**Kick-off: six-axis palletizing robot with vacuum gripper**

Packing plants still stack filled cartons by hand at the end of the line. We want a six-axis palletizing robot arm on its own stand, with a vacuum gripper, to take over. We plan 150 a year.

**Work**
- 45 kg, gripper included, centred 150 mm beyond the tool flange; 1.95 m reach to the wrist centre.
- Cartons up to 15 kg, at least 350 × 200 mm on top and 300 mm high. Eight a minute, conveyor behind the robot, pallet in front.
- Pallets of 1,200 × 800 × 150 mm stand on the floor; stacks reach 1.8 m.
- Repeatability ±0.5 mm.
- One torn suction cup must not end the shift. Finishing at reduced speed is acceptable.

**Site**
- Dry hall with cardboard dust, 5 to 40 °C, two shifts. 20,000 running hours before overhaul, hoses and cables excepted.
- Level concrete slab, 250 mm thick. Foot within 1.0 × 1.0 m.
- Customers' trucks lift 700 kg, so no single lift on site may exceed that.

**Interfaces**
- Tool flange to ISO 9409-1-100-6-M8.
- Our existing control cabinet supplies 400 V three-phase drives and 24 V. Plant air is 6 bar.

**Safety**
- ISO 10218-1 applies. In an emergency stop the arm holds its position and keeps its carton. Staff must be able to free a trapped person without drive power.

**Cost**
- Build cost of €35,000 without the cabinet. Tooling has to pay back at this volume.

**Means**
- We are a medium-sized machine builder with milling, turning, gear cutting, sheet and plate work, welding, painting and assembly. Foundries, forges, moulders, heat treaters, platers, electronics houses and drive-component makers are within normal reach.

---

**What the arm has to hold and swing**

At full stretch the load centre is 900 + 850 + 170 + 150 = 2,070 mm from the shoulder axis, A2. The payload asks 45 × 9.81 × 2.07 = 914 N m. I estimate the links beyond A2 at 190 kg, centred 0.93 m out, or another 1,730 N m. A2 must therefore hold about 2,640 N m.

About the upright axis, A1, the stretched arm has an inertia of about 520 kg m²; the payload gives 45 × 2.27² = 232 of that.

**How high the shoulder stands**

The last carton must pass over its neighbours, so its top travels at about 2.2 m. With A2 at 1,225 mm, the wrist still reaches 200 + √(1,750² − 975²) = 1,653 mm from A1 at that height. Without the 570 mm stand it would reach only about 1.0 m.

The stand costs reach at the floor. A2 leans 100° forward at most, so on the bottom layer the wrist gets to 200 + 886 + √(850² − 631²) = 1,656 mm. As the middle of the smallest carton hangs 0.38 m beyond the wrist, that covers the far corners while the pallet's near edge is within about 1.28 m of A1. On a stand 100 mm taller it would have to be within 1.14 m, but A3 can fold far enough for the near row only from 1.16 m, so no place would serve both.

The stand is steel tube, 635 × 9.53 mm, between plasma-cut plates. It separates from the arm at a flange, because the whole robot exceeds the 700 kg lift.

**One-sided arm, motor at the elbow**

A fork-shaped upper arm would need a second bearing at each end and would trap the cables between its cheeks. I use a single hollow arm beside the shoulder. At A2's peak torque its section 720 mm out sees about 8 MPa, so stiffness governs there, not strength; the hub's web and the buffer pin's bores have still to be worked out.

Driving the elbow from the shoulder through a rod would take 26 kg off the elbow and 229 N m off A2. It adds a lever, a rod and their bearings. The cost aim decides for a motor and reducer directly on the elbow.

**Reducers and motors of the main axes**

One arc minute at 2.07 m is 0.6 mm, so lost motion matters. Planetary gears with several arc minutes lose; I buy cycloidal reducers, whose own main bearings carry the links.

| Axis | Needed | Drive, rated / peak | Ratio |
|---|---|---|---|
| A1 | 1,210 N m r.m.s. | 1,300 / 2,500 | 150 |
| A2 | 2,640 N m held | 2,500 / 5,000 | 160 |
| A3 | 830 N m held | 900 / 1,800 | 135 |

At work A1 swings the gripper and a carton, 27 kg instead of 45, but also the drive's rotors, which I estimate at 100 kg m² on the axis. The sum is about 530 kg m², so at peak torque A1 reaches 120°/s in 2.09 × 530 / 2,500 = 0.44 s. Four such ramps in a 7.5 s cycle give the r.m.s. figure. A1 and A3 stay less than a tenth under their ratings on estimated masses, so both sums must be repeated with weighed parts, and a larger motor fitted where they fail.

A2 exceeds its continuous rating by about 6% at level full stretch. The cycle only passes through that pose, but the miss stays open: A2's r.m.s. torque over the cycle has to be worked out, and above 2,500 N m the motor must grow. Its brake holds 32 × 160 = 5,120 N m.

A1's reducer is hollow, so the harness goes up through the middle. Its motor stands beside it and drives through a 4:1 spur pair.

**Wrist motors behind the elbow**

Three 3.8 kg motors at the wrist would add 95 N m to A3 and take it past its rating. Behind the elbow they help to balance the forearm. All three are the same 1 kW motor on the same 44-tooth, module 1.5 pair, which serves the cost aim. The 66 mm gear centres put the motor axes 114 mm apart, enough for their 80 mm squares.

Three concentric steel shafts run through the forearm and end in splined sockets with 2 mm of float either way. An aluminium forearm grows only about 0.2 mm more than the shafts over 35 K; the rest of the float takes up tolerances. The splines also let the wrist unplug as a tested unit.

**Turning the tool**

The payload sits 320 mm from the wrist centre: 141 N m, and about 150 with the tilting head. A4 and A5 are rated 175 N m through 80:1 strain-wave units. A6 has 75 N m through 50:1.

Bevel pairs turn the A5 and A6 drives sideways, and a toothed belt outside each cheek carries them on. Gear trains in the cheeks would need more shafts and an oil-tight case. Eccentric rollers tension the belts.

**Where a runaway ends**

- **A1:** the arm carries about 1,140 J at full speed, more with the rotors. A peg strikes a sleeved 36 mm steel pin, which bends in a well and is then replaced.
- **A2:** a polyurethane block takes 5,000 / 0.216 = 23 kN at the drive's peak. The moving arm's energy comes on top; whether the block, and A1's pin within its well, can absorb it must be calculated before release.
- **A3:** two buffers meet a wedge on the arm.
- **Floor:** A2's stop pin bends at about 56 kN, or 12 kN m. With the arm's inertia acting at shoulder height I allow 20 kN m at the floor, about 8 kN on each of three M20 anchors 830 mm from the far row.

**Castings for the links, plate for the rest**

At 150 a year the links are sand castings, machined at their seats. Die casting cannot core the closed hollow arm. A steel weldment of equal mass would have 5 mm walls and need a ring at every seat.

Upper arm, elbow housing, forearm and wrist are aluminium A356. The turntable is ductile iron and the base cast iron, since their weight hardly loads the axes. The castings carry draft, machining stock and core openings, most of which end up as machined seats or covered mouths.

Brackets, sheet covers and gripper plates are cut from sheet and plate. Solid shafts and cartridges are turned. Spur gears are 16MnCr5, hobbed and hardened with unground teeth, which saves an operation.

**Holding a carton**

A carton lifted at 3 m/s² needs 15 × 12.8 = 192 N. Six 50 mm cups at 73 N give 438 N. Their lips span 318 × 144 mm and start 12 mm in from the carton's rear edge, so the smallest carton covers them.

A rubber mat and two cups on an upright apron take the side loads. The opposite deck has five cups on its own vacuum circuit. If the main deck fails, A6 turns the gripper over and 365 N remain, but without mat or apron, so at reduced speed.

The ejectors' air valves are normally open, so a stop keeps the vacuum on.

**Lines across six axes**

The harness is clamped under the base's roof and makes a 1,150 mm loop there for A1's ±165°. It runs in conduit past A2 and in a flexible sleeve across A3. Around A6's ±360° a conduit would kink, so a 1,010 mm spiral guard winds round the flange.

**Building and reaching it**

1. The reducer joins turntable and base, then shoulder drive and upper arm follow.
2. The forearm is built on a bench and screwed to the elbow housing; the wrist is built on another and plugged on.
3. The harness is pulled in and the base's sheet floor closes it, so the arm ships wired.
4. On site the stand is anchored and the arm set on its flange.

Wrist motors draw out of keyed sleeves while a rear bearing plate keeps the gears in mesh. Brakes are released by hand with two buttons held together, under a latched cover.

The arm sinks while A2's or A3's brake is open, so a truck or hoist must carry it first; a label beside the buttons must say so. It hangs from a swivel eye on a pad of the forearm, 410 mm beyond the elbow. There the pull is about the same with the upper arm upright, 830 / 0.41 = 2,020 N, as at full stretch, 2,640 / 1.31 = 2,020 N. The eye is rated for 500 kg, or 4,900 N, in any direction. A round sling must ship with the robot. Over the near row's lower layers the forearm hangs almost plumb with the eye under the elbow, where the sling would press on the conduit bar and the motor cables; the eye can't be used there.

**Check against the brief**

- **45 kg at 1.95 m:** met on reach and peak torque. A2's continuous rating is missed by about 6% at level full stretch, which stays open until its r.m.s. torque is known; motor heating is to be tested.
- **Eight a minute:** a 170° swing takes about 1.9 s, so two swings leave 3.7 s for gripping and setting. To be tested.
- **Cartons:** lifting force met, 438 N against 192 N. The grip on leaking board and under side loads is to be tested.
- **Pallet and 1.8 m stack:** reach met with the pallet's near edge 1.2 m from A1. The near row puts the wrist 1,200 − 283 − 200 = 717 mm in front of A2, and A3 at its 135° folds the arm to √(900² + 850² − 2 × 900 × 850 × cos 45°) = 671 mm. On the bottom layer that row takes A2 to 87° of its 100° and A5 to 102° of its 120°. The far corners ask √(1,517² + 425²) = 1,575 mm of the wrist, which gets to 1,656 mm on the bottom layer and to 1,653 mm at 2.2 m. Paths are to be tested; the apron needs free space behind each carton, so stacking runs from far to near.
- **Torn cup:** lifting force met at 365 N; the reduced speed is to be tested.
- **±0.5 mm:** to be tested.
- **20,000 h:** the A6 belt spindle's outer bearing works out at (6,800 / 405)³ million turns, 27,800 h at full speed. The lives of the reducers, mitre gears, belts and other bearings must be derived from their makers' ratings, and those of our own spur gears calculated; the other drives are to be tested.
- **Dust and 5 to 40 °C:** gear rooms are sealed and belt covers gasketed; to be tested.
- **Foot:** met, 900 mm square. The M20 anchors, bonded 170 mm deep, need 170 + 2 × 24 = 218 mm of the 250 mm slab.
- **700 kg lift:** not shown. The arm is about 450 kg of 757 kg in all; heavier iron castings could add 150 to 200 kg, and 650 kg is only 7% under the limit. To be weighed; above 700 kg the wrist must travel apart.
- **Tool flange, 400 V, 24 V, 6 bar:** met, with six M8 on 100 mm round a 63 mm pilot, 400 V motors, 24 V brakes and valves, and a regulator for up to 8 bar. The cabinet must be checked for A2's 11 A and for 4.5 A at 24 V.
- **ISO 10218-1:** brakes, hand release and held vacuum are provided; assessment to be done. The hand release needs the cabinet's 24 V, so a battery of 7 Ah in the cabinet must back up the release circuit; all six brakes together take 4 A, which it feeds for over an hour. Releasing A2 or A3 safely is missed over the near row's lower layers, where the lifting eye can't be used; another hold for the arm has to be worked out. Keeping the carton is missed if plant air fails: leaking cardboard will let go, and in a power cut the arm can't set the carton down first. A pressure switch must have it set down while the drives still run, and an air receiver behind a non-return valve must feed the ejectors until the carton is down or propped on a truck's forks; the receiver's size has to be worked out from the ejectors' air consumption.
- **€35,000:** not costed. Quotes must settle the build cost, and whether the casting patterns pay back at 150 a year, before release. Sand castings, three equal wrist motors, unground teeth and the direct elbow drive serve it.

Known trade-offs: the lines wear faster in cells that use the far ends of A2 to A6. The spiral guard must be cut to 1,000 to 1,010 mm. Still open: the wrist axes have no hard stops. A runaway there could tear the vacuum lines and drop the carton, so stops or a safety-rated limit must be added.

**Falling carton, steep forearm**

The model that follows doesn't yet have the pressure switch, the air receiver and the other hold for the arm called for under ISO 10218-1, nor the wrist axes' stops or safety-rated limit, the release battery, the label and the sling. They hold up the whole robot's release.

design.py (build123d, millimetres) builds the pieces and their assembly, and ends with product, the parts list, where each made piece names the folder of its shop programs. Its other words: bodies: what moves as one, the first standing still; joins: how the copies of a body hold; joints: a tree, each at 0 in the pose drawn; couples: gears, screws, belts and cables; order: each copy with the way it comes from, and how far; show: about six seconds of the product at work; stands: false if it is held, hung or bolted down; mounted: what a wall, door or bench holds; yearly: how many are made in a year; spec: the ratings, loads, sizes and flows of such a product; drives: what moves each axis; tools: tool points with their payload; harnesses: wires and cables with their ends, holds and runs, cut to length. Part 1 of 6:

FILE: design.py
"""Six-axis palletizing robot, 45 kg at 1.95 m, on a flanged pedestal, with a vacuum gripper for cartons."""
import math
from collections import namedtuple
from functools import cache

from build123d import *


# ---------------------------------------------------------------- kinds of feature
Holes = namedtuple("Holes", "at spots d depth kind through sink", defaults=("drill", True, None))  # kind: drill, tap or ream; sink: counterbore (d, height over "at")
Seat = namedtuple("Seat", "at d depth cored through lead_in ramp", defaults=(0, False, True, 0))  # a bore; cored: its size before machining; ramp: depth of a long lead-in
Slot = namedtuple("Slot", "at depth through")  # for a dowel; it lies along the x of at
Gland = namedtuple("Gland", "at d cord")  # an O-ring's groove in a face, from the diameter d outward
Round = namedtuple("Round", "start outside inside cone", defaults=((), False))  # a turned piece: steps of (diameter, end) from start; cone: its far end leads a lip seal on
Spline = namedtuple("Spline", "module teeth")  # involute, 20 degrees, centred on its flanks
Bend = namedtuple("Bend", "a b angle radius")  # the flange lies to the left of the line from a to b
Belt = namedtuple("Belt", "span length roller")  # its pulleys stand at the origin and at x = -span
Motor = namedtuple("Motor", "square length spigot pcd screw flange shaft shaft_l key socket angled")
Cyclo = namedtuple("Cyclo", "od flange body depth neck neck_z out_d out_z pcd count screw out_pcd out_count out_screw bore")

PITCH = {3: 0.5, 4: 0.7, 5: 0.8, 6: 1, 8: 1.25, 10: 1.5, 12: 1.75, 20: 2.5, 22: 1}
CLEAR = {3: 3.4, 4: 4.5, 5: 5.5, 6: 6.6, 8: 9, 10: 11, 12: 13.5, 20: 22}
CAP_HEAD = {3: (5.5, 2.5), 4: (7, 3), 5: (8.5, 4), 6: (10, 5), 8: (13, 6), 10: (16, 8), 12: (18, 10)}  # ISO 4762: head, key
KEY = {4: (4, 2.5), 5: (3, 1.9), 6: (6, 3.5), 8: (7, 4), 10: (8, 5)}  # DIN 6885 by width: height, depth in the shaft; 5 is the low form of part 3, for a hollow shaft
BEARINGS = {"6002": (15, 32, 9), "6004": (20, 42, 12), "6201": (12, 32, 10), "6801": (12, 21, 5), "6804": (20, 32, 7), "6900": (10, 22, 6),
            "6806": (30, 42, 7), "6808": (40, 52, 7), "6812": (60, 78, 10)}
# the ring that turns under the load is pressed (k5 or m5, M6) and the other slides (g6, H7); that takes 8 to 16 um of a C3 clearance
PRESSED_ON_SHAFT, SLIDE = ("6002", "6004", "6201", "6804", "6812", "6900"), 0.02
JOURNAL = {number: round(d + ((0.02 if d > 50 else 0.01) if number in PRESSED_ON_SHAFT else -SLIDE), 2) for number, (d, _, _) in BEARINGS.items()}
BEARING_BORE = {number: round(od + (SLIDE if number in PRESSED_ON_SHAFT else -(0.02 if od > 40 else 0.01)), 2) for number, (_, od, _) in BEARINGS.items()}
# DIN 3760 A: shaft, bore, width
SEALS = {"Tube seal": (70, 90, 10), "Input seal": (30, 42, 7), "A4 seal": (45, 62, 8), "A5 seal": (30, 40, 7), "Shaft seal": (20, 30, 7), "Spindle seal": (15, 28, 7), "Tilt seal": (40, 52, 5)}
SEAL_CONE, TRACK_UNDER = (2, 3), 0.05  # a cone's drop in diameter and its length; a lip's track lies so far under size (h11) where a bearing passes over it
LIP_PRESS, SEAL_PRESS = 0.06, 0.04  # the seals are drawn as stretched on their shafts and squeezed in their bores
LEAD_IN = 0.5
PLATE_BREAK, SHEET_BREAK = 0.5, 0.3  # chamfers on the cut edges of pieces that are too large to tumble
RAMP_ANGLE, O_RING_RAMP = 30, 3  # the mouth of a reducer's seat is 2.3 wider than its O-ring
GLAND_DEPTH, GLAND_WIDTH = 0.78, 1.28  # in cords: squeezed 22%, filled to 79%
WASHER = {5: (5.3, 10, 1), 8: (8.4, 16, 1.6), 12: (13, 24, 2.5)}  # ISO 7089: bore, outside, thickness
WASHER_T = {size: thickness for size, (_, _, thickness) in WASHER.items()}
LOCK_WASHER_T, LUG_T = 0.7, 0.8  # DIN 6798 A 6.4; a ring terminal
DOWEL_D, DOWEL_IN, RING_DOWEL_D, RING_DOWEL_IN = 8, 10, 12, 12  # ISO 2338: diameter, and half the length
SLOT_W, SLOT_L = DOWEL_D + SLIDE, DOWEL_D + 1  # the second dowel of a pair has 0.5 of room toward and away from the first
STOP_D, STOP_PRESS = 36, 0.04  # the pins of the end stops
GREASE_WAY = 6  # the drilling behind a grease plug
FIT, LARGE_FIT = 0.04, 0.16  # play of a pilot, off the shaft
DRAFT = 1.5
STOCK, RAW = 3, 5.5  # on cast faces that are machined; with their draft, at most
BEND_K = 0.43  # at a radius of one and a half thicknesses
X, Y, Z = Vector(1, 0, 0), Vector(0, 1, 0), Vector(0, 0, 1)
UP = (Align.CENTER, Align.CENTER, Align.MIN)
DOWN = (Align.CENTER, Align.CENTER, Align.MAX)


def sin(angle):
    return math.sin(math.radians(angle))


def cos(angle):
    return math.cos(math.radians(angle))


def polar(radius, angle):
    return radius * cos(angle), radius * sin(angle)


def ring(pcd, count, start=0):
    return [polar(pcd / 2, start + 360 * k / count) for k in range(count)]


def grid(xs, ys):
    return [(x, y) for y in ys for x in xs]


def facing(normal, x=0, y=0, z=0, across=None):
    """A face at (x, y, z) that looks along normal; its own x lies along X, or along Y if it looks along X."""
    return Plane((x, y, z), x_dir=across or (Y if abs(normal.X) > 0.99 else X), z_dir=normal).location


def radial(angle, radius, z):
    return Rot(0, 0, angle) * facing(X, radius, 0, z)


def pin_holes(at, spots, d=DOWEL_D, depth=DOWEL_IN):
    return Holes(at, spots, d, depth, "ream", False)


def hole_and_slot(at, spots, depth, through=True):
    """What goes over a pair of dowels: a reamed hole locates the piece, and a slot that points at the hole clocks it."""
    first, second = spots
    return Holes(at, [first], DOWEL_D, depth, "ream", through), Slot(at * facing(Z, *second, across=Vector(*second) - Vector(*first)), depth, through)


def zero_hole(at):
    """Each axis but A1 is mastered where a gauge with two pins enters such a hole in both of its links."""
    return pin_holes(at, MIDDLE, 4, 6)


def grease_port(at, depth, sunk):
    """A plug's thread, and the drilling from there to the gears."""
    return [Holes(at, MIDDLE, 10, 12, "tap", False, (18, sunk)), Holes(at, MIDDLE, GREASE_WAY, depth, through=False)]


def places(holes, lift=0):
    return [holes.at * Pos(x, y, lift) for x, y in holes.spots]


SLOPE = sin(DRAFT) / cos(DRAFT)
FLIP = Rot(180, 0, 0)
MIDDLE = [(0, 0)]

# ---------------------------------------------------------------- axes and pose
A2_OUT, A2_UP = 200, 270  # from the middle of the turntable's underside
UPPER_ARM_L, FOREARM_L, FLANGE_L = 900, 850, 170
BASE_TURN, ARM_LEAN, FOREARM_DIP, TOOL_TURN = 20, 27, 35.5, 17
A1_LIMIT, A2_LIMITS, A3_LIMIT = 165, (-60, 100), 135  # the controller's
A2_STOPS, A3_STOP = (A2_LIMITS[0] - 2, A2_LIMITS[1] + 2), A3_LIMIT + 0.5  # where the buffers touch

# ---------------------------------------------------------------- bought drives; flanges and shafts to IEC 60072
A1_MOTOR = Motor(130, 295, 110, 145, 8, 12, 24, 50, 8, 23, True)
A2_MOTOR = Motor(155, 330, 130, 165, 10, 14, 32, 58, 10, 23, True)
A3_MOTOR = Motor(155, 165, 130, 165, 10, 14, 24, 50, 8, 23, False)
WRIST_MOTOR = Motor(80, 160, 70, 90, 5, 8, 19, 35, 6, 17, False)
SHAFT_END = {19: (6, 16), 24: (8, 19), 32: (12, 28)}  # DIN 332 D by shaft: thread and its depth
A1_GEAR = Cyclo(347, 25, 290, 45, 290, 32, 250, 40, 322, 12, 12, 200, 12, 12, 76)
A2_GEAR = Cyclo(295, 28, 250, 62, 250, 51, 220, 58, 274, 16, 10, 170, 12, 12, 0)
A3_GEAR = Cyclo(190, 24, 160, 18, 156, 33, 140, 62, 175, 12, 8, 105, 9, 12, 0)
# strain wave unit, size 32, measured from the underside of its flange; ordered with a raised output pilot and a longer input hub
WAVE_OD, WAVE_FLANGE, WAVE_BODY, WAVE_DEPTH, WAVE_OUT_D, WAVE_OUT_Z = 147, 11, 115, 32.5, 90, 28
WAVE_IN_D, WAVE_IN_Z, WAVE_SHAFT, WAVE_BORE, WAVE_COLLAR_D, WAVE_COLLAR_Z = 54, -39.5, 44, 36, 52, -5
WAVE_CASE_BOLTS, WAVE_OUT_BOLTS, WAVE_IN_BOLTS = ring(132, 12, 15), ring(76, 12, 15), ring(45, 6)

# ---------------------------------------------------------------- pedestal
FLOOR_W, FLOOR_T, FLOOR_HOLE, ANCHOR_PITCH = 900, 25.4, 560, 415
ANCHORS = [p for p in grid(*[(-ANCHOR_PITCH, 0, ANCHOR_PITCH)] * 2) if p != (0, 0)]
TUBE_OD, TUBE_T, PEDESTAL_H, SPACER_H = 635, 9.53, 286, 198.5
RING_OD, RING_ID, RING_T, RING_PCD = 740, 590, 20, 695
RING_BOLTS = ring(RING_PCD, 12)
RING_TAPPED = Holes(facing(Z, z=RING_T), RING_BOLTS, 20, RING_T, "tap")
RING_HOLES = Holes(facing(Z, z=RING_T), RING_BOLTS, CLEAR[20], RING_T)
# dowels locate both flange joints
RING_PIN_HOLES, FOOT_PIN_HOLES = pin_holes(RING_HOLES.at, ring(RING_PCD, 2, 15), RING_DOWEL_D, RING_DOWEL_IN), pin_holes(facing(-Z), ring(RING_PCD, 2, -15), RING_DOWEL_D, RING_DOWEL_IN + 1)
ANCHOR_HOLES = Holes(facing(Z, z=FLOOR_T), ANCHORS, CLEAR[20], FLOOR_T)
SPACER_Z = FLOOR_T + PEDESTAL_H + RING_T
BASE_Z = SPACER_Z + SPACER_H + 2 * RING_T

# ---------------------------------------------------------------- base
BASE_H, BASE_FLANGE, BASE_DECK, DRUM_D, DRUM_WAIST, DRUM_BORE, BASE_MOUTH = 345, 20, 29, 596, 532, 514, 566
JACKET_T, JACKET_Z, JACKET_H, JACKET_GAP = 1.21, 24, 358, 0.9  # the gap of the seam is in degrees
JACKET_SLOT = 10.5  # seam and slots take a drum that is cast 1.5 over or under size
SEAM_RIB_CORE, SEAM_RIB_CORE_Z = [(-22, -245), (22, -245), (14, -282), (-14, -282)], (40, 310)  # hollows the rib behind the seam from inside, to walls of 12 to 16
PANEL_Y, PANEL_Z, PANEL_W, PANEL_H, PANEL_T, PANEL_LAP = 274, 175, 190, 210, 4.76, 20  # connector plate at the back
PANEL_FACE = facing(Y, 0, PANEL_Y, PANEL_Z, -X)
PANEL_BOLTS = grid((-85, 85), (-95, 95))
JACKET_SCREWS = grid((-92.5, -87.5), (44, 135, 226, 317)) + grid((-120, -30, 45, 195, 150), (44, 317))  # angle, height; the last takes the stud of the air cock
JACKET_HOLES = [Holes(radial(angle, DRUM_D / 2, z), MIDDLE, 5, 10, "tap", False) for angle, z in JACKET_SCREWS]
# A1 stop: a peg in the turntable meets a sleeved pin that stands free in a well. The pin takes a runaway at full speed, reach and load
# by bending clear of the well's wall, and is then renewed
STOP_R, STOP_ANGLE, STOP_WELL_Z, STOP_WELL, STOP_TOWER_D, STOP_SLEEVE_D, STOP_SLEEVE_H = 212, 57, 285, (52, 96), 96, 48, 25
STOP_PIN, STOP_PEG = Round(-60, [(STOP_D + STOP_PRESS, 98)]), Round(-40, [(STOP_D + STOP_PRESS, 28)])
BASE_STOP_SEAT = Seat(facing(Z, *polar(-STOP_R, STOP_ANGLE), STOP_WELL_Z), STOP_D, -STOP_PIN.start)
A1_ZERO, DRAIN_R = polar(260, 125), 51.5  # A1 is mastered by a pin through the turntable into the base
BASE_FOOT_HOLES = Holes(facing(Z, z=BASE_FLANGE), RING_BOLTS, CLEAR[20], BASE_FLANGE, sink=(38, 5))
BASE_CARRIER_HOLES = Holes(facing(-Z, z=BASE_H - BASE_DECK), ring(A1_GEAR.out_pcd, A1_GEAR.out_count), CLEAR[12], BASE_DECK, sink=(22, 3))
BASE_PANEL_HOLES = Holes(PANEL_FACE, PANEL_BOLTS, 5, 9, "tap", False)
BASE_STOP_HOLE = Holes(BASE_STOP_SEAT.at * Pos(0, 0, STOP_PIN.start), MIDDLE, 12, 10)  # for driving the pin out
BASE_ZERO_HOLE = pin_holes(facing(Z, *A1_ZERO, 337), MIDDLE)
BASE_DRAIN = grease_port(facing(-Z, DRAIN_R, 0, BASE_H - BASE_DECK), BASE_DECK, 3)  # reached through the connector plate's window
BASE_EARTH_HOLE = Holes(facing(-Z, 100, 120, 306), MIDDLE, 6, 12, "tap", False, (22, 3))
# the harness is clamped under the base's roof, and its loop for A1 lies over a sheet floor, so that the arm is wired, tested and shipped without its pedestal
GROMMET_D, TRUNK_D, TRUNK_BOLTS, BASE_FLOOR_T = 62, 36, grid((0,), (-30, 30)), 1.52
BASE_CLAMP_HOLES = Holes(facing(-Z, 170, -10, 306, -Y), TRUNK_BOLTS, 5, 12, "tap", False, (22, 3))
BASE_REBATE = Seat(facing(-Z), 600, 5, BASE_MOUTH, lead_in=False)
BASE_FLOOR_HOLES = Holes(facing(-Z, z=BASE_REBATE.depth), ring(582, 6), 5, 10, "tap", False)
BASE_HOLES = [BASE_FOOT_HOLES, FOOT_PIN_HOLES, BASE_CARRIER_HOLES, BASE_PANEL_HOLES, BASE_STOP_HOLE, BASE_ZERO_HOLE, BASE_EARTH_HOLE, BASE_CLAMP_HOLES, BASE_FLOOR_HOLES,
              *BASE_DRAIN, *JACKET_HOLES]
SEAL_BORE, SEAL_OD, SEAL_W = SEALS["Tube seal"]
BASE_SEATS = [Seat(facing(Z, z=BASE_H + 5), A1_GEAR.out_d, 5, 76), Seat(facing(Z, z=BASE_H), SEAL_OD, SEAL_W, 76), BASE_STOP_SEAT]
BASE_GLAND = Gland(facing(Z, z=BASE_H), 116, 2.5)
TABLE_Z = BASE_Z + BASE_H + A1_GEAR.out_z

# ---------------------------------------------------------------- turntable
DISC_D, DECK_H, CHAMBER_H = 684, 100, 84
DECK_PLAN = [(0, -312), (100, -306), (100, -135), (165, -50), (165, 60), (140, 208), (0, 218), (-120, 150), (-288, -40), (-288, -150), (-50, -305)]
DECK_POCKET = [(86, -292), (86, -160), (-140, 100), (-274, -46), (-274, -143), (-46, -292)]  # cored from below
CHEEK_POCKETS = [([(-76, 62), (-76, 180), (-128, 126), (-128, 62)], 84), ([(-100, 64), (-100, 110), (-158, 110), (-158, 64)], 68),
                 ([(-288, 62), (-288, 146), (-262, 122), (-262, 62)], 84), ([(-190, 62), (-190, 108), (-208, 108), (-208, 62)], 84)]  # (y, z) and width
CHEEK_R, CHEEK_IN, CHEEK_OUT, CHEEK_CORE = 166, -25, 103, 242
MOTOR_PLATE_R, MOTOR_PLATE_T = 174, 24.8
BLOCK_R, BLOCK_W, BLOCK_L, STOP_LUG_X, STOP_LUG_R = 216, 82, 85, -72, 228
A1_MODULE, A1_WHEEL_TEETH, A1_PINION_TEETH, A1_MOTOR_ANGLE, A1_WHEEL_Z = 2.5, 96, 24, 66, 48
A1_MOTOR_FACE = facing(Z, *polar(A1_MODULE * (A1_WHEEL_TEETH + A1_PINION_TEETH) / 2, A1_MOTOR_ANGLE), DECK_H, Y)
A1_FACE, A2_FACE, CHEEK_FACE = facing(-Z), facing(-X, CHEEK_IN, -A2_OUT, A2_UP), facing(X, CHEEK_OUT, -A2_OUT, A2_UP)
MOTOR_PLATE_BOLTS, MOTOR_PLATE_PINS, CABLE_TUBE_BOLTS, SHELF_BOLTS = ring(290, 8, 22.5), ring(290, 2), ring(88, 4, 45), grid((0,), (-18, 18))
SHELF_FACE = facing(Z, -255, -85, DECK_H)
TABLE_CASE_HOLES = Holes(A1_FACE, ring(A1_GEAR.pcd, A1_GEAR.count), 12, 22, "tap", False)
TABLE_TUBE_HOLES = Holes(facing(-Z, z=CHAMBER_H), CABLE_TUBE_BOLTS, 5, 10, "tap", False)
TABLE_MOTOR_HOLES = Holes(A1_MOTOR_FACE, ring(A1_MOTOR.pcd, 4, 45), 8, 11, "tap", False)
TABLE_SHELF_HOLES = Holes(SHELF_FACE, SHELF_BOLTS, 8, 16, "tap")
TABLE_A2_HOLES = Holes(A2_FACE, ring(A2_GEAR.pcd, A2_GEAR.count), 10, 20, "tap", False)
TABLE_PLATE_HOLES = Holes(CHEEK_FACE, MOTOR_PLATE_BOLTS, 10, 18, "tap", False)
TABLE_PIN_HOLES = Holes(CHEEK_FACE, MOTOR_PLATE_PINS, 8, 10, "ream", False)
TABLE_FILL_HOLE = Holes(facing(Z, -70, 85, DECK_H), MIDDLE, 10, 20, "tap", sink=(18, 6))
BUFFER_ANGLE = -123
TABLE_BUFFER_HOLE = Holes(Pos(-268, -162, 66) * radial(BUFFER_ANGLE, 0, 0), MIDDLE, 10, 16, "tap", sink=(36, 4))
TABLE_STOP_SEAT = Seat(facing(-Z, *polar(STOP_R, STOP_ANGLE)), STOP_D, -STOP_PEG.start)
TABLE_ZERO_HOLES = [Holes(facing(-Z, *A1_ZERO, 2), MIDDLE, DOWEL_D, 19, "ream"), zero_hole(facing(-Y, -10, -CHEEK_R - A2_OUT, A2_UP))]
TABLE_HOLES = [TABLE_CASE_HOLES, TABLE_TUBE_HOLES, TABLE_MOTOR_HOLES, TABLE_SHELF_HOLES, TABLE_A2_HOLES, TABLE_PLATE_HOLES, TABLE_PIN_HOLES, TABLE_FILL_HOLE, TABLE_BUFFER_HOLE, *TABLE_ZERO_HOLES]
TABLE_SEATS = [Seat(A1_FACE, A1_GEAR.body, A1_GEAR.depth + 1, 282, ramp=O_RING_RAMP), Seat(facing(-Z, z=CHAMBER_H), SEAL_BORE, 23, 0, True),
               Seat(A1_MOTOR_FACE, A1_MOTOR.spigot, 20, 0, True), Seat(A2_FACE, A2_GEAR.body, A2_GEAR.depth + 1, CHEEK_CORE, ramp=O_RING_RAMP), TABLE_STOP_SEAT]
TUBE_GLAND, A1_MOTOR_GLAND, CHEEK_GLAND = Gland(TABLE_TUBE_HOLES.at, SEAL_BORE, 1.5), BASE_GLAND._replace(at=A1_MOTOR_FACE), Gland(CHEEK_FACE, 255, 2.5)
A2_MOTOR_FACE = facing(Z, z=MOTOR_PLATE_T)
MOTOR_PLATE_HOLES = [Holes(A2_MOTOR_FACE, MOTOR_PLATE_BOLTS, CLEAR[10], MOTOR_PLATE_T), Holes(A2_MOTOR_FACE, ring(A2_MOTOR.pcd, 4, 45), 10, 18, "tap", False),
                     Holes(A2_MOTOR_FACE, ring(210, 2, 90), 10, MOTOR_PLATE_T, "tap")]
MOTOR_PLATE_PIN_HOLE, MOTOR_PLATE_SLOT = hole_and_slot(A2_MOTOR_FACE, MOTOR_PLATE_PINS, MOTOR_PLATE_T)
MOTOR_PLATE_SEATS = [Seat(A2_MOTOR_FACE, A2_MOTOR.spigot, MOTOR_PLATE_T, 122, True)]
A2_MOTOR_GLAND = Gland(A2_MOTOR_FACE, 138, 2.5)
CABLE_TUBE = Round(-20, [(SEAL_BORE - FIT, 0), (100, 5), (SEAL_BORE, 150)], [(GROMMET_D, 150)])
CABLE_TUBE_HOLES = Holes(facing(Z, z=5), CABLE_TUBE_BOLTS, CLEAR[5], 5)
A1_INPUT_D, A1_WHEEL_BOLTS = 110, ring(94, 6)
A1_WHEEL = Round(0, [(A1_MODULE * (A1_WHEEL_TEETH + 2), 24)], [(A1_INPUT_D, 3), (A1_GEAR.bore, 17), (190, 24)])
A1_WHEEL_HOLES = Holes(facing(Z, z=17), A1_WHEEL_BOLTS, CLEAR[6], 14)
A1_PINION = Round(0, [(A1_MODULE * (A1_PINION_TEETH + 2), 26), (44, 44)], [(A1_MOTOR.shaft, 44)])
A1_PINION_HOLE = Holes(radial(180, 22, 35), MIDDLE, 6, 12, "tap")
BRACKET_T, BRACKET_R, SHELF_RISE = 6.35, 9.5, 65

# ---------------------------------------------------------------- upper arm: x along it, y along A2
ARM_ROWS = [(138, -306, -86, 116), (152, -308, -86, 141), (300, -310, -106, 129), (560, -312, -158, 107), (720, -312, -165, 94), (890, -300, -172, 80)]  # x, outer side, inner side, half depth
ARM_WALL, HUB_D, HUB_WAIST, HUB_OUT, HUB_MOUTH, HEAD_D, HEAD_OUT, HEAD_IN, HEAD_MOUTH, ARM_WEB = 14, 290, 250, -310, 210, 196, -304, -165, 144, 24
A3_X = -130  # the elbow housing's side
HUB_FLOOR, HEAD_FLOOR = CHEEK_IN - A2_GEAR.out_z, A3_X - A3_GEAR.out_z
HUB_CAP_BOLTS, HEAD_CAP_BOLTS = ring(228, 6), ring(170, 6)
COVER_T, COVER_R, COVER_Y, COVER_POST_L, COVER_START, COVER_END = 1.52, 2.3, -387, 80, 240, 730
COVER_POSTS = [(290, -85), (290, 85), (680, -62), (680, 62)]
ARM_SIDE = facing(-Y, y=COVER_Y + COVER_POST_L)
CLAMP_H, CLAMP_L = 26, 30  # the bore lies CLAMP_H over the foot
CONDUIT_D, CLAMP_BOLTS, TRUNK_CONDUIT_D = 35, grid((0,), (-26, 26)), 43  # corrugated conduits of sizes 29 (gripper) and 36 (arm)
ARM_PADS = [facing(-Y, x, -326) for x in (420, 580, 670)]  # for two conduit clamps and the earth screw
ARM_HUB_HOLES = Holes(facing(-Y, y=HUB_FLOOR - ARM_WEB), ring(A2_GEAR.out_pcd, A2_GEAR.out_count), CLEAR[12], ARM_WEB, sink=(26, 3))
ARM_HEAD_HOLES = Holes(facing(-Y, UPPER_ARM_L, HEAD_FLOOR - ARM_WEB), ring(A3_GEAR.out_pcd, A3_GEAR.out_count), CLEAR[12], ARM_WEB, sink=(26, 3))
ARM_HUB_CAP_HOLES = Holes(facing(-Y, y=HUB_OUT), HUB_CAP_BOLTS, 5, 10, "tap", False)
ARM_HEAD_CAP_HOLES = Holes(facing(-Y, UPPER_ARM_L, HEAD_OUT), HEAD_CAP_BOLTS, 5, 12, "tap", False)
ARM_POST_HOLES = Holes(ARM_SIDE, COVER_POSTS, 5, 18, "tap", sink=(16, 8))
ARM_CLAMP_HOLES = [Holes(pad, TRUNK_BOLTS, 5, 12, "tap", False) for pad in ARM_PADS[:2]]
ARM_BUFFER_HOLE = Holes(facing(-Z, 736, -188, -90), MIDDLE, 10, 16, "tap", False, (36, 6))
ARM_BLOCK_HOLE = Holes(facing(Y, BLOCK_R, -99), MIDDLE, STOP_D, 211, "ream", sink=(42, 8))  # through both walls
BLOCK_SEAT = 13
BUFFER_PIN = Round(-208, [(STOP_D - FIT, 0), (40, BLOCK_SEAT), (STOP_D, 74)])
# A3 stop: two buffers on a rib of the elbow housing meet a wedge on the arm; an overrun at full speed and load brings 300 J, 40 kN at half squeeze
A3_BUFFER_D, A3_BUFFER_H, A3_BUFFER_X, A3_BUFFER_R, STOP_RIB_HALF, WEDGE_X, WEDGE_TIP = 40, 30, -142, 135, 20, (750, 786), -122
STOP_RIB_FILLET, STOP_PAD_X, STOP_PAD_Z = 8, -95, (66, 180)  # the wall under the rib is thickened inward; the root then sees 100 MPa, 160 at most
ARM_SLOT, ARM_SLOT_AT = (100, 13, 6), facing(-Z, 70, -284, -132)  # in the front of the hub's outer rib
ARM_ZERO_HOLES = [zero_hole(facing(-Z, 0, -96, -HUB_D / 2)), zero_hole(facing(-Z, UPPER_ARM_L, -174, -85))]
ARM_EARTH_HOLE = Holes(ARM_PADS[2] * Pos(0, 26), MIDDLE, 6, 12, "tap", False)
ARM_HOLES = [ARM_EARTH_HOLE, ARM_BLOCK_HOLE, ARM_HUB_HOLES, ARM_HEAD_HOLES, ARM_HUB_CAP_HOLES, ARM_HEAD_CAP_HOLES, ARM_POST_HOLES, *ARM_CLAMP_HOLES, ARM_BUFFER_HOLE, *ARM_ZERO_HOLES]
ARM_SEATS = [Seat(facing(Y, y=HUB_FLOOR + 5), A2_GEAR.out_d, 5, 60), Seat(facing(Y, UPPER_ARM_L, HEAD_IN), A3_GEAR.out_d, HEAD_IN - HEAD_FLOOR, 60)]
HUB_CAP_D, HUB_CAP_T = 250, 3.04
HEAD_CAP = Round(0, [(190, 16)], [(150, 12), (0, 16)])
HEAD_CAP_HOLES = Holes(facing(Z, z=16), HEAD_CAP_BOLTS, CLEAR[5], 16)

# ---------------------------------------------------------------- elbow housing and forearm: x along A3, z along A4
ELBOW_D, ELBOW_BORE, ELBOW_BARREL, ELBOW_BACK, ELBOW_FRONT, ELBOW_FLANGE_D, ELBOW_FLANGE_Z, ELBOW_TOP, A3_MOTOR_X = 224, 206, 194, -98, 200, 260, 182, 134, 114
FOREARM_ROOT, FOREARM_TIP, FOREARM_FLANGE_Z, FOREARM_END, FOREARM_WALL = 218, 162, 240, 634, 12
WRIST_MODULE, WRIST_TEETH, WRIST_FACE = 1.5, 44, 15  # the three spur pairs are alike
WRIST_MOTOR_ANGLES, WHEEL_Z = (150, 30, 270), (160, 132, 104)  # A4, A5, A6
WRIST_MOTOR_SPOTS = [polar(WRIST_MODULE * WRIST_TEETH, angle) for angle in WRIST_MOTOR_ANGLES]
WRIST_MOTOR_FACES = [facing(-Z, x, y, ELBOW_BACK, Vector(*polar(1, sockets))) for (x, y), sockets in zip(WRIST_MOTOR_SPOTS, (240, 30, 270))]
A3_FACE, A3_MOTOR_FACE, BOX_PADS = facing(-X, A3_X), facing(X, A3_MOTOR_X), grid((-58, 58), (-165, -2))
ELBOW_TOP_FACE = facing(Y, y=ELBOW_TOP)  # its own y runs backward along the forearm
FOREARM_BOLTS = [polar(122, side * angle) for side in (1, -1) for angle in (*range(15, 136, 30), 157.5)]  # the last pair stands clear of the stop rib
GEAR_PLATE_BOLTS = ring(188, 6)
ELBOW_CASE_HOLES = Holes(A3_FACE, ring(A3_GEAR.pcd, A3_GEAR.count), 8, 18, "tap", False)
ELBOW_A3_HOLES = Holes(A3_MOTOR_FACE, ring(A3_MOTOR.pcd, 4, 45), 10, 18, "tap", False)
ELBOW_MOTOR_HOLES = [Holes(face, ring(WRIST_MOTOR.pcd, 4, 45), 5, 10, "tap", False) for face in WRIST_MOTOR_FACES]
ELBOW_FLANGE_HOLES = Holes(facing(Z, z=ELBOW_FRONT), FOREARM_BOLTS, CLEAR[8], ELBOW_FRONT - ELBOW_FLANGE_Z)
ELBOW_PAD_HOLES = Holes(ELBOW_TOP_FACE, BOX_PADS, 6, 14, "tap", False, (32, 4))
# every gear case has an inlet and an outlet; the spur gears run in a bath of semi-fluid grease, NLGI 00, 3 litres of it in the elbow, whose inlet takes a breather
ELBOW_PLUG_HOLES = [Holes(facing(Y * side, y=109 * side, z=z), MIDDLE, 10, 12, "tap", sink=(18, 7)) for side, z in ((1, -60), (-1, 130))]
A3_PORTS = [grease_port(facing(Y * side, -110, 92 * side, -22 * side), 24, 6) for side in (1, -1)]
ELBOW_BUFFER_HOLES = [Holes(facing(Y * side, A3_BUFFER_X, STOP_RIB_HALF * side, A3_BUFFER_R), MIDDLE, 10, 12.5, "tap", False, (A3_BUFFER_D + 2, STOCK)) for side in (1, -1)]
FOREARM_PINS, GEAR_PLATE_PINS = ring(244, 2, 90), ring(192, 2, 90)  # they hold the pinion shafts' bearings in line with the motors
ELBOW_PIN_HOLE, ELBOW_SLOT = hole_and_slot(ELBOW_FLANGE_HOLES.at, FOREARM_PINS, DOWEL_IN + 1, through=False)
ELBOW_ZERO_HOLE = zero_hole(facing(-Y, -92, -ELBOW_BARREL / 2))
ELBOW_HOLES = [ELBOW_CASE_HOLES, ELBOW_A3_HOLES, *ELBOW_MOTOR_HOLES, ELBOW_FLANGE_HOLES, ELBOW_PAD_HOLES, *ELBOW_PLUG_HOLES, *A3_PORTS[0], *A3_PORTS[1], *ELBOW_BUFFER_HOLES,
               ELBOW_PIN_HOLE, ELBOW_ZERO_HOLE]
GEAR_PLATE_D, GEAR_PLATE_Z, GEAR_PLATE_PILOT = 210, 184, 170
# the shield closes the A3 reducer's own grease room, and carries its input shaft next to the teeth
A3_SEAT = Seat(A3_FACE, A3_GEAR.body, A3_GEAR.depth + 4, 122, ramp=O_RING_RAMP)
SHIELD_SEAT = Seat(A3_FACE * Pos(0, 0, -A3_SEAT.depth), 130, 14, 122)
A3_SHIELD = Round(-SHIELD_SEAT.depth - 2, [(54, -SHIELD_SEAT.depth), (SHIELD_SEAT.d - FIT, 0)], [(38, -SHIELD_SEAT.depth), (BEARING_BORE["6806"], 0)])
ELBOW_SEATS = [A3_SEAT, SHIELD_SEAT, Seat(A3_MOTOR_FACE, A3_MOTOR.spigot, 6, 122), Seat(facing(Z, z=ELBOW_FRONT), GEAR_PLATE_D, 17, ELBOW_BORE),
               *[Seat(face, WRIST_MOTOR.spigot, 19, 0, True) for face in WRIST_MOTOR_FACES]]
A3_MOTOR_GLAND, ELBOW_GLAND = A2_MOTOR_GLAND._replace(at=A3_MOTOR_FACE), Gland(facing(Z, z=ELBOW_FRONT), GEAR_PLATE_D, 2.5)
WRIST_MOTOR_GLANDS, FOREARM_GLAND = [Gland(face, WRIST_MOTOR.spigot, 1.5) for face in WRIST_MOTOR_FACES], Gland(facing(-Z, z=ELBOW_FRONT), GEAR_PLATE_PILOT, 2.5)
GEAR_PLATE = Round(GEAR_PLATE_Z, [(175, GEAR_PLATE_Z + 7), (GEAR_PLATE_D - LARGE_FIT, ELBOW_FRONT), (GEAR_PLATE_PILOT - LARGE_FIT, ELBOW_FRONT + 6)],
                   [(BEARING_BORE["6812"], ELBOW_FRONT - 3), (74, ELBOW_FRONT - 2), (SEALS["A4 seal"][1], ELBOW_FRONT + 6)])
GEAR_PLATE_HOLES = Holes(facing(-Z, z=GEAR_PLATE_Z + 7), GEAR_PLATE_BOLTS, CLEAR[6], 9)
GEAR_PLATE_PIN_HOLE, GEAR_PLATE_SLOT = hole_and_slot(GEAR_PLATE_HOLES.at, GEAR_PLATE_PINS, GEAR_PLATE_HOLES.depth)
GEAR_PLATE_SEATS = [seat for x, y in WRIST_MOTOR_SPOTS for seat in (Seat(facing(-Z, x, y, GEAR_PLATE_Z), BEARING_BORE["6002"], 9, ramp=1.5),
                                                                   Seat(facing(-Z, x, y, GEAR_PLATE_Z + 9), 26, 3, lead_in=False))]
# a second plate on three pillars carries the rear ends of the pinion shafts and of the wheels, so that the gears stay in when a motor is drawn
BEARING_PLATE_Z, BEARING_PLATE_T, END_PLAY, PILLAR_SPOTS, SPIGOT_D, SPIGOT_L = 91, 13, 0.2, ring(140, 3, 90), 16, 3
BEARING_PLATE, REAR_BEARING_Z = Round(BEARING_PLATE_Z - BEARING_PLATE_T, [(176, BEARING_PLATE_Z)]), BEARING_PLATE_Z - BEARINGS["6804"][2]
PILLAR = Round(BEARING_PLATE_Z - SPIGOT_L, [(SPIGOT_D - SLIDE, BEARING_PLATE_Z), (30, GEAR_PLATE_Z), (SPIGOT_D - SLIDE, GEAR_PLATE_Z + SPIGOT_L)], [(10, GEAR_PLATE_Z + SPIGOT_L)])
REAR_SPIGOT_SEATS, FRONT_SPIGOT_SEATS = [[Seat(facing(normal, x, y, z), SPIGOT_D, SPIGOT_L + 0.5, lead_in=False) for x, y in PILLAR_SPOTS]
                                         for normal, z in ((Z, BEARING_PLATE_Z), (-Z, GEAR_PLATE_Z))]
PILLAR_HOLES = [Holes(seat.at * Pos(0, 0, -seat.depth), MIDDLE, 6, 12.5, "tap", False) for seat in FRONT_SPIGOT_SEATS]
BEARING_PLATE_SEATS = [Seat(facing(Z, x, y, BEARING_PLATE_Z), BEARING_BORE["6804"], BEARINGS["6804"][2] + END_PLAY) for x, y in WRIST_MOTOR_SPOTS + MIDDLE]
BEARING_PLATE_HOLES = [Holes(facing(Z, z=BEARING_PLATE_Z), spots, d, BEARING_PLATE_T) for spots, d in ((WRIST_MOTOR_SPOTS + MIDDLE, 28), (PILLAR_SPOTS, CLEAR[6]))]
NECK_Z, WRIST_FLANGE_Z = -200, -214  # from the wrist centre
A4_Z = FOREARM_L + WRIST_FLANGE_Z + 2 - WAVE_OUT_Z
FOREARM_HOLES = [Holes(facing(-Z, z=ELBOW_FRONT), FOREARM_BOLTS, 8, 20, "tap", False), Holes(facing(-Z, z=ELBOW_FRONT), GEAR_PLATE_BOLTS, 6, 13, "tap", False),
                 Holes(facing(Z, z=A4_Z), WAVE_CASE_BOLTS, 5, 11, "tap", False)]
FOREARM_PIN_HOLES, FOREARM_ZERO_HOLE = pin_holes(facing(-Z, z=ELBOW_FRONT), GEAR_PLATE_PINS + FOREARM_PINS), zero_hole(facing(-Y, 0, -83.5, 603))
FOREARM_WEEP_HOLE = Holes(facing(-Y, 0, -87, 560), MIDDLE, 4, 14)  # a seal that leaks shows here
# for the lifting eye: so far beyond the elbow it takes 2,020 N, at full stretch as with the upper arm upright
FOREARM_EYE_HOLE = Holes(facing(-X, -110, 0, 410), MIDDLE, 12, 28, "tap", sink=(64, 6))
FOREARM_SEATS = [Seat(facing(-Z, z=ELBOW_FRONT), GEAR_PLATE_PILOT, 7, 162), Seat(facing(Z, z=FOREARM_END), WAVE_OD + 2, FOREARM_END - A4_Z, 108),
                 Seat(facing(Z, z=A4_Z), WAVE_BODY, 36, 108, True)]
WHEEL_D = WRIST_MODULE * (WRIST_TEETH + 2)
A4_IN_Z = A4_Z + WAVE_IN_Z
# Three concentric shafts. Each is located in the elbow and ends in a splined socket, in which its drive slides by 2 mm either way; so the forearm may grow, and the wrist unplugs.
# The tubes' ground ends are pressed into wheel and socket and welded; each shaft is then straightened, and its journals are ground between centres
A4_SPLINE, A5_SPLINE, A6_SPLINE, SPLINE_L, SPLINE_FLOAT, FUNNEL = Spline(0.8, 44), Spline(0.8, 28), Spline(0.5, 17), 18, 2, 2.5
A4_SPLINE_D, A5_SPLINE_D, A6_SPLINE_D = [module * (teeth + 2) for module, teeth in (A4_SPLINE, A5_SPLINE, A6_SPLINE)]
A4_HUB_L, A5_TAIL, A6_TAIL = 46, -230, -250  # the tails from the wrist centre
A4_BORE, A5_BORE, A6_BORE, SOCKET_L, SOCKET_PRESS, WHEEL_L, WHEEL_HARD = 37.7, 25, 15.5, 15, 0.02, 84, 43  # the wheels are hardened so far, well short of the weld
TUBE_SEAT = WHEEL_L - SOCKET_L
A4_TUBE, A5_TUBE, A6_TUBE = [(d, wall, z + TUBE_SEAT, tail - SPLINE_FLOAT) for z, (d, wall, tail) in zip(WHEEL_Z, (  # outside diameter, wall, from, to
    (38.1, 2, A4_IN_Z - A4_HUB_L), (25.4, 2, FOREARM_L + A5_TAIL), (15.875, 1.9, FOREARM_L + A6_TAIL)))]
A4_SOCKET, A5_SOCKET, A6_SOCKET = [Round(-SOCKET_L, [(outside, SPLINE_L)], [(inside, 0), (0, SPLINE_L)]) for outside, inside in ((43, A4_BORE), (29, A5_BORE), (19, A6_BORE))]
# behind each wheel's bearing a lip seal keeps the elbow's grease out of the forearm
A4_WHEEL = Round(0, [(WHEEL_D, WRIST_FACE), (62.2, 27), (JOURNAL["6812"], 37), (SEALS["A4 seal"][0], WHEEL_L)],
                 [(BEARING_BORE["6806"], 7), (SEALS["A5 seal"][1], WRIST_FACE), (32, TUBE_SEAT), (A4_BORE, WHEEL_L)], True)
A5_WHEEL = Round(0, [(WHEEL_D, WRIST_FACE), (38, 26), (33, 28), (JOURNAL["6806"], WHEEL_L)],
                 [(BEARING_BORE["6804"], 7), (SEALS["Shaft seal"][1], WRIST_FACE), (21, TUBE_SEAT), (A5_BORE, WHEEL_L)], True)
A6_WHEEL = Round(REAR_BEARING_Z - WHEEL_Z[2], [(JOURNAL["6804"], BEARING_PLATE_Z - WHEEL_Z[2]), (23, 0), (WHEEL_D, WRIST_FACE), (23, 28), (JOURNAL["6804"], 35),
                                              (SEALS["Shaft seal"][0] - TRACK_UNDER, WHEEL_L)], [(0, TUBE_SEAT), (A6_BORE, WHEEL_L)], True)
A4_HUB = Round(-A4_HUB_L, [(A4_SPLINE_D, -6), (WAVE_IN_D, 0), (WAVE_BORE - FIT, 3)], [(29.5, 3)])
A4_HUB_RELIEF = (33, SPLINE_L - A4_HUB_L, -8)  # diameter, from, to: the hob runs out here
A4_HUB_HOLES = Holes(facing(Z), WAVE_IN_BOLTS, CLEAR[4], 6)
PINION_BORE = 22
PINION = Round(0, [(WHEEL_D, WRIST_FACE), (34, 26)], [(PINION_BORE, 26)])
PINION_HOLE = Holes(radial(180, 17, 20.5), MIDDLE, 5, 9, "tap")
COUPLING_Z = ELBOW_BACK + 5
COUPLING = Round(0, [(31, 60)], [(WRIST_MOTOR.shaft, 60)])
COUPLING_HOLES = Holes(radial(180, 15.5, 46), grid((0,), (-7, 7)), 5, 8, "tap")  # both bear on the pinion shaft; the motor's keyed shaft plugs in
PINION_SHAFT = Round(ELBOW_BACK + WRIST_MOTOR.shaft_l + 1, [(WRIST_MOTOR.shaft - SLIDE, REAR_BEARING_Z - 1), (JOURNAL["6804"], BEARING_PLATE_Z), (PINION_BORE - SLIDE, GEAR_PLATE_Z - 2),
                                                           (19, GEAR_PLATE_Z), (JOURNAL["6002"], GEAR_PLATE_Z + 10)])
PINION_KEY_L = 20
PINION_SHAFT_KEYS = [(z, PINION_KEY_L) for z in (COUPLING_Z + 46, *[z + 2 for z in WHEEL_Z])]  # one shaft serves all three pinions
BAR_T, BAR_EYE, BAR_EYE_D, BAR_BUSH_D, BAR_TIE = 9.53, (-355, 0), 44, 30, (-200, -7)

# ---------------------------------------------------------------- valve box, on the elbow's top face
TRAY_T, BOX_W, BOX_D, BOX_H, BOX_LID, BOX_WALL = BRACKET_T, 236, 120, 72, 13, 3
BOX_AT = Pos(-4, -82, TRAY_T)
BOX_BOLTS, LID_BOLTS = grid((-98, 98), (-28, 28)), grid((-106, 106), (-48, 48))
EJECTOR_BOLTS, EJECTOR_FOOT, EXHAUST = grid((22, 76), (46,)), 7, (72, -25)  # the exhaust leaves through the floor and the tray
BOX_PORT_Z, BOX_AIR_PORTS, BOX_GLANDS = 44, (8, 44, 80), (-88, -28)
SUPPLY_HOSE, BOX_HOSE, CUP_HOSE = 10, 10, 4  # outside diameters; the larger push-in ports are drawn with the bore of their hose
AIR_THREAD, EXHAUST_THREAD = 12, 20
IO_BOARD_W, IO_BOARD_D, BOARD_T, STANDOFF_L = 70, 56, 1.6, 15
IO_BOARD_AT, IO_BOARD_BOLTS = Pos(-54, 26, BOX_WALL), grid((-30, 30), (-23, 23))
REGULATOR_AT, TRAY_CLAMP_AT = Pos(-84, -208, TRAY_T), Pos(158, -172, TRAY_T) * Rot(0, 0, -95)
BRAKE_BOARD_W, BRAKE_BOARD_D, BRAKE_BOARD_BOLTS, BRAKE_BOARD_Y = 130, 56, grid((-60, -9, 60), (-23, 23)), 52
BRAKE_BUTTONS, ENABLE_BUTTON, BUTTON_D, BRAKE_LAMP = grid(range(-54, 37, 18), (12,)), (55, -10), 12, (55, 12)
BUTTON_COVER_FLANGE = 4
BUTTON_COVER_HOLES = Holes(facing(Z, 0, BRAKE_BOARD_Y, PANEL_T), grid((-74, 74), (-24, 24)), 4, PANEL_T, "tap")
PANEL_SOCKETS, PANEL_AIR, UNION_D = grid((-45, 45), (-41,)), (0, -60), 22
SOCKET_WINDOW, SOCKET_BOLTS = (35, 86), grid((-16, 16), (-51.5, 51.5))  # heavy-duty housings, size 16B
SOCKET_HOLES = Holes(facing(Z, z=PANEL_T), [(x + u, y + v) for x, y in PANEL_SOCKETS for u, v in SOCKET_BOLTS], 4, PANEL_T, "tap")
EARTH_BAR, EARTH_WAYS, EARTH_PITCH = (104, 9, 12), 16, 5  # inside the connector plate
EARTH_BAR_HOLES = Holes(facing(-Z, 0, 12), grid((-46, 46), (0,)), 4, PANEL_T, "tap")

# ---------------------------------------------------------------- wrist: x along A5, z along A4 (housing) or A6 (tilting body)
NECK_D, FORK_IN, FORK_OUT, FORK_R, FORK_TAIL, TILT_HALF, TILT_HUB, TILT_CUP_Z = 160, 37, 50, 86, 45.5, 35, 98, 88
NECK_PROFILE = [(NECK_D, -182, 30), (136, -150, 60), (106, -120, 60), (84, -96, 30), (56, -76, 8), (0, -74)]
A5_BELT_C, A6_BELT_C = 155, 110  # from the cross shafts to A5
NECK_BOLTS, NECK_SEAT_Z, NOTCH_X, NOTCH_Y, TAIL_Z = grid((-31, 31), (-59, 59)), -184, 22, 46, -194
NECK_PIN = (0, -62)
CARTRIDGE_D, CARTRIDGE_BOLTS, CARTRIDGE_FLANGE = 40, ring(52, 4, 45), 4
WRIST_COVER_BOLTS = [*[polar(80.5, angle) for angle in range(-120, 121, 60)], (-131, -40), (-131, 40)]
A6_SIDE, A5_SIDE = facing(-X, across=Z), facing(X, across=Z)  # on the forearm's axis, looking out through each cheek
A6_COVER, A5_COVER, COVER_WALL, COVER_PLUG = (12, 32, 41), (23, 53, 94), 5, (-50, 0)  # heights of rim, dome and belt hood
COVER_RIM, COVER_ROOM = (FORK_R, FORK_TAIL, TAIL_Z + 1), (75.5, 33, TAIL_Z + 6)  # radius, half width and end of the outlines
DOME_HOLES = Holes(facing(Z, z=23), [polar(54, angle) for angle in range(-45, 46, 30)], CLEAR[4], 23, sink=(8, 11))  # in the A6 cover
NECK_PAD, NECK_FACE = facing(Y, y=76, z=-184), (facing(-Z, z=NECK_Z), NECK_D + 10)
A6_Z = FLANGE_L - 15 - WAVE_OUT_Z
GASKET_T, GASKET_GAP = 1, 0.8  # under each belt cover, free and squeezed
CUP_FACE, CUP_CORE = (facing(Z, z=A6_Z), WAVE_OD + 12), 108
BEVEL_MODULE, BEVEL_TEETH, BEVEL_FACE, BEVEL_BACK, BEVEL_TOE, BEVEL_SCREW_Z, SPINDLE_D = 1.5, 24, 7, 30, 14, 24.5, 12  # stock mitre gears
PULLEY_TEETH, PULLEY_L, PULLEY_BOSS, BELT_PITCH, BELT_W = 24, 21, 1, 5, 15  # HTD 5M
BELT_MIDDLE = (PULLEY_BOSS + PULLEY_L) / 2
A6_BELT, A5_BELT = Belt(A6_BELT_C, 350, (-56, 10.3)), Belt(A5_BELT_C, 440, (-95, 6.5))
A5_X = FORK_OUT + WAVE_FLANGE
A5_STUB_BOSS = 11
A6_PULLEY_X, A5_PULLEY_X = 60, A5_X - WAVE_IN_Z + A5_STUB_BOSS
ROLLER_D, THROW = 26, 2  # turning an eccentric on its screw takes up 3 mm of belt
ROLLER = Round(-9, [(ROLLER_D, 9)], [(18.5, -5), (BEARING_BORE["6801"], 9)])
ROLLER_HEIGHTS = [x + BELT_MIDDLE - FORK_OUT for x in (A6_PULLEY_X, A5_PULLEY_X)]

CIRCLIP_GROOVE_D, CIRCLIP_GROOVE_W, CIRCLIP_T, CIRCLIP_END = 11.5, 1.1, 1, 2.5  # DIN 471, for a 12 shaft
SHORT_ECCENTRIC, LONG_ECCENTRIC = [Round(0, [(21, z - 10), (14.5, z - 5), (JOURNAL["6801"], z + 5 + CIRCLIP_END)]) for z in ROLLER_HEIGHTS]  # a circlip keeps the roller on
# A spindle's bearings are pressed against its middle, on which a lip seal runs; the gear is kept by a circlip, the pulley is clamped by an end screw.
# The A6 belt's 225 N put 405 N on the outer bearing (C 6.8 kN): L10 is 27,800 h at full speed
SPINDLE_BEARING_W, SPINDLE_SEAL_Z, PULLEY_SEAT = BEARINGS["6201"][2], 48.5, PULLEY_L - 0.5
SPINDLE_MIDDLE, CARTRIDGE_TOP = BEVEL_BACK + SPINDLE_BEARING_W, FORK_OUT + CARTRIDGE_FLANGE
TILT_BEARING_X = TILT_HALF - SEALS["Tilt seal"][2] - BEARINGS["6808"][2]
SHORT_CARTRIDGE, LONG_CARTRIDGE = [Round(TILT_BEARING_X, [(JOURNAL["6808"], FORK_OUT), (62, CARTRIDGE_TOP), (CARTRIDGE_D + 1, end)],
                                         [(BEARING_BORE["6201"], SPINDLE_MIDDLE), (SEALS["Spindle seal"][1], end - SPINDLE_BEARING_W - 0.1), (BEARING_BORE["6201"], end)])
                                   for end in (A6_PULLEY_X, A5_PULLEY_X)]
CARTRIDGE_HOLES = Holes(facing(-Z, z=FORK_OUT), CARTRIDGE_BOLTS, CLEAR[4], CARTRIDGE_FLANGE)
SHORT_SPINDLE, LONG_SPINDLE = [Round(BEVEL_TOE - CIRCLIP_END, [(SPINDLE_D, BEVEL_BACK), (JOURNAL["6201"], SPINDLE_MIDDLE), (SEALS["Spindle seal"][0], end - SPINDLE_BEARING_W),
                                                               (JOURNAL["6201"], end), (SPINDLE_D, end + PULLEY_SEAT)]) for end in (A6_PULLEY_X, A5_PULLEY_X)]
SPINDLE_GROOVE = (CIRCLIP_GROOVE_D, BEVEL_TOE - CIRCLIP_GROOVE_W, BEVEL_TOE)
BEVEL_KEY_Z, BEVEL_KEY_L, PULLEY_KEY_Z, PULLEY_KEY_L = 22, 14, 10, 18  # in a steel pulley's hub, 25 MPa at A5's rated torque and 43 at its peak
PULLEY_WASHER_D, PULLEY_WASHER_T, PULLEY_COUNTERSINK = 18, 3.04, 9.2  # for ISO 10642 M4
A5_STUB = Round(-3, [(WAVE_BORE - FIT, 0), (WAVE_IN_D, 6), (18, A5_STUB_BOSS), (SPINDLE_D, A5_STUB_BOSS + PULLEY_SEAT)])
A6_STUB_L = A6_Z + WAVE_IN_Z  # from its flange to the wrist centre
A6_STUB = Round(-3, [(WAVE_BORE - FIT, 0), (WAVE_IN_D, 6), (25, A6_STUB_L - 44), (JOURNAL["6004"], A6_STUB_L - BEVEL_BACK), (SPINDLE_D, A6_STUB_L - BEVEL_TOE)])
STUB_HOLES = Holes(facing(-Z), WAVE_IN_BOLTS, CLEAR[4], 6)
# The neck cartridge carries the A5 nose in two bearings with a lip seal between them, and closes the neck's gear room: the wrist is set and tested as a unit.
# The A6 nose runs in a needle bearing inside the A5 nose and in a 6900 beyond its gear, 123 apart: its gear gives 0.04 at the drive's peak
NECK_PILOT, NECK_FLOOR, NECK_BORE, NECK_BEARING_Z, A6_BEARING_Z = 90, -186, 62, A5_TAIL + SPLINE_L, -88
HOLLOW_D, HOLLOW_KEY, HOLLOW_BACK, HOLLOW_TOE = 17, 5, -A5_BELT_C - BEVEL_BACK, -A5_BELT_C - BEVEL_TOE
NECK_SEAL_Z, NECK_SHOULDER = NECK_BEARING_Z + BEARINGS["6804"][2], HOLLOW_BACK - BEARINGS["6004"][2]
NECK_CARTRIDGE = Round(NECK_BEARING_Z, [(40, NECK_Z), (52, NECK_FLOOR - 5), (84, NECK_FLOOR), (NECK_BORE - SLIDE, NECK_FLOOR + 4)],
                       [(BEARING_BORE["6804"], NECK_SEAL_Z), (SEALS["Shaft seal"][1], NECK_SHOULDER - 1), (37, NECK_SHOULDER), (BEARING_BORE["6004"], NECK_FLOOR + 4)])
NECK_CARTRIDGE_HOLES = Holes(facing(-Z, z=NECK_FLOOR - 5), ring(75, 4, 45), CLEAR[4], 5)
# drawn cup needle bearing HK1010, with a sealing ring G10x14x3
NEEDLE_BEARING_BORE = 10  # shaft diameter, inside the needles
NEEDLE_BEARING_OD = 14  # outside diameter, once pressed in
NEEDLE_BEARING_L = 10  # width
NEEDLE_BEARING_NEEDLE = 1.5  # needle diameter
NEEDLE_BEARING_N = 18  # needles
NEEDLE_BEARING_WALL = 0.5  # cup wall
NEEDLE_Z, NEEDLE_SEAL_W = -213, 3
THRUST_D, THRUST_W = 18, 5.5  # F10-18M: the A6 gear's thrust goes through it into the A5 nose
A5_NOSE = Round(A5_TAIL, [(A5_SPLINE_D, NECK_BEARING_Z), (JOURNAL["6004"], HOLLOW_BACK), (HOLLOW_D, HOLLOW_TOE)],
                [(NEEDLE_BEARING_OD - 0.01, NEEDLE_Z + NEEDLE_BEARING_L), (NEEDLE_BEARING_BORE + 1, HOLLOW_TOE)])
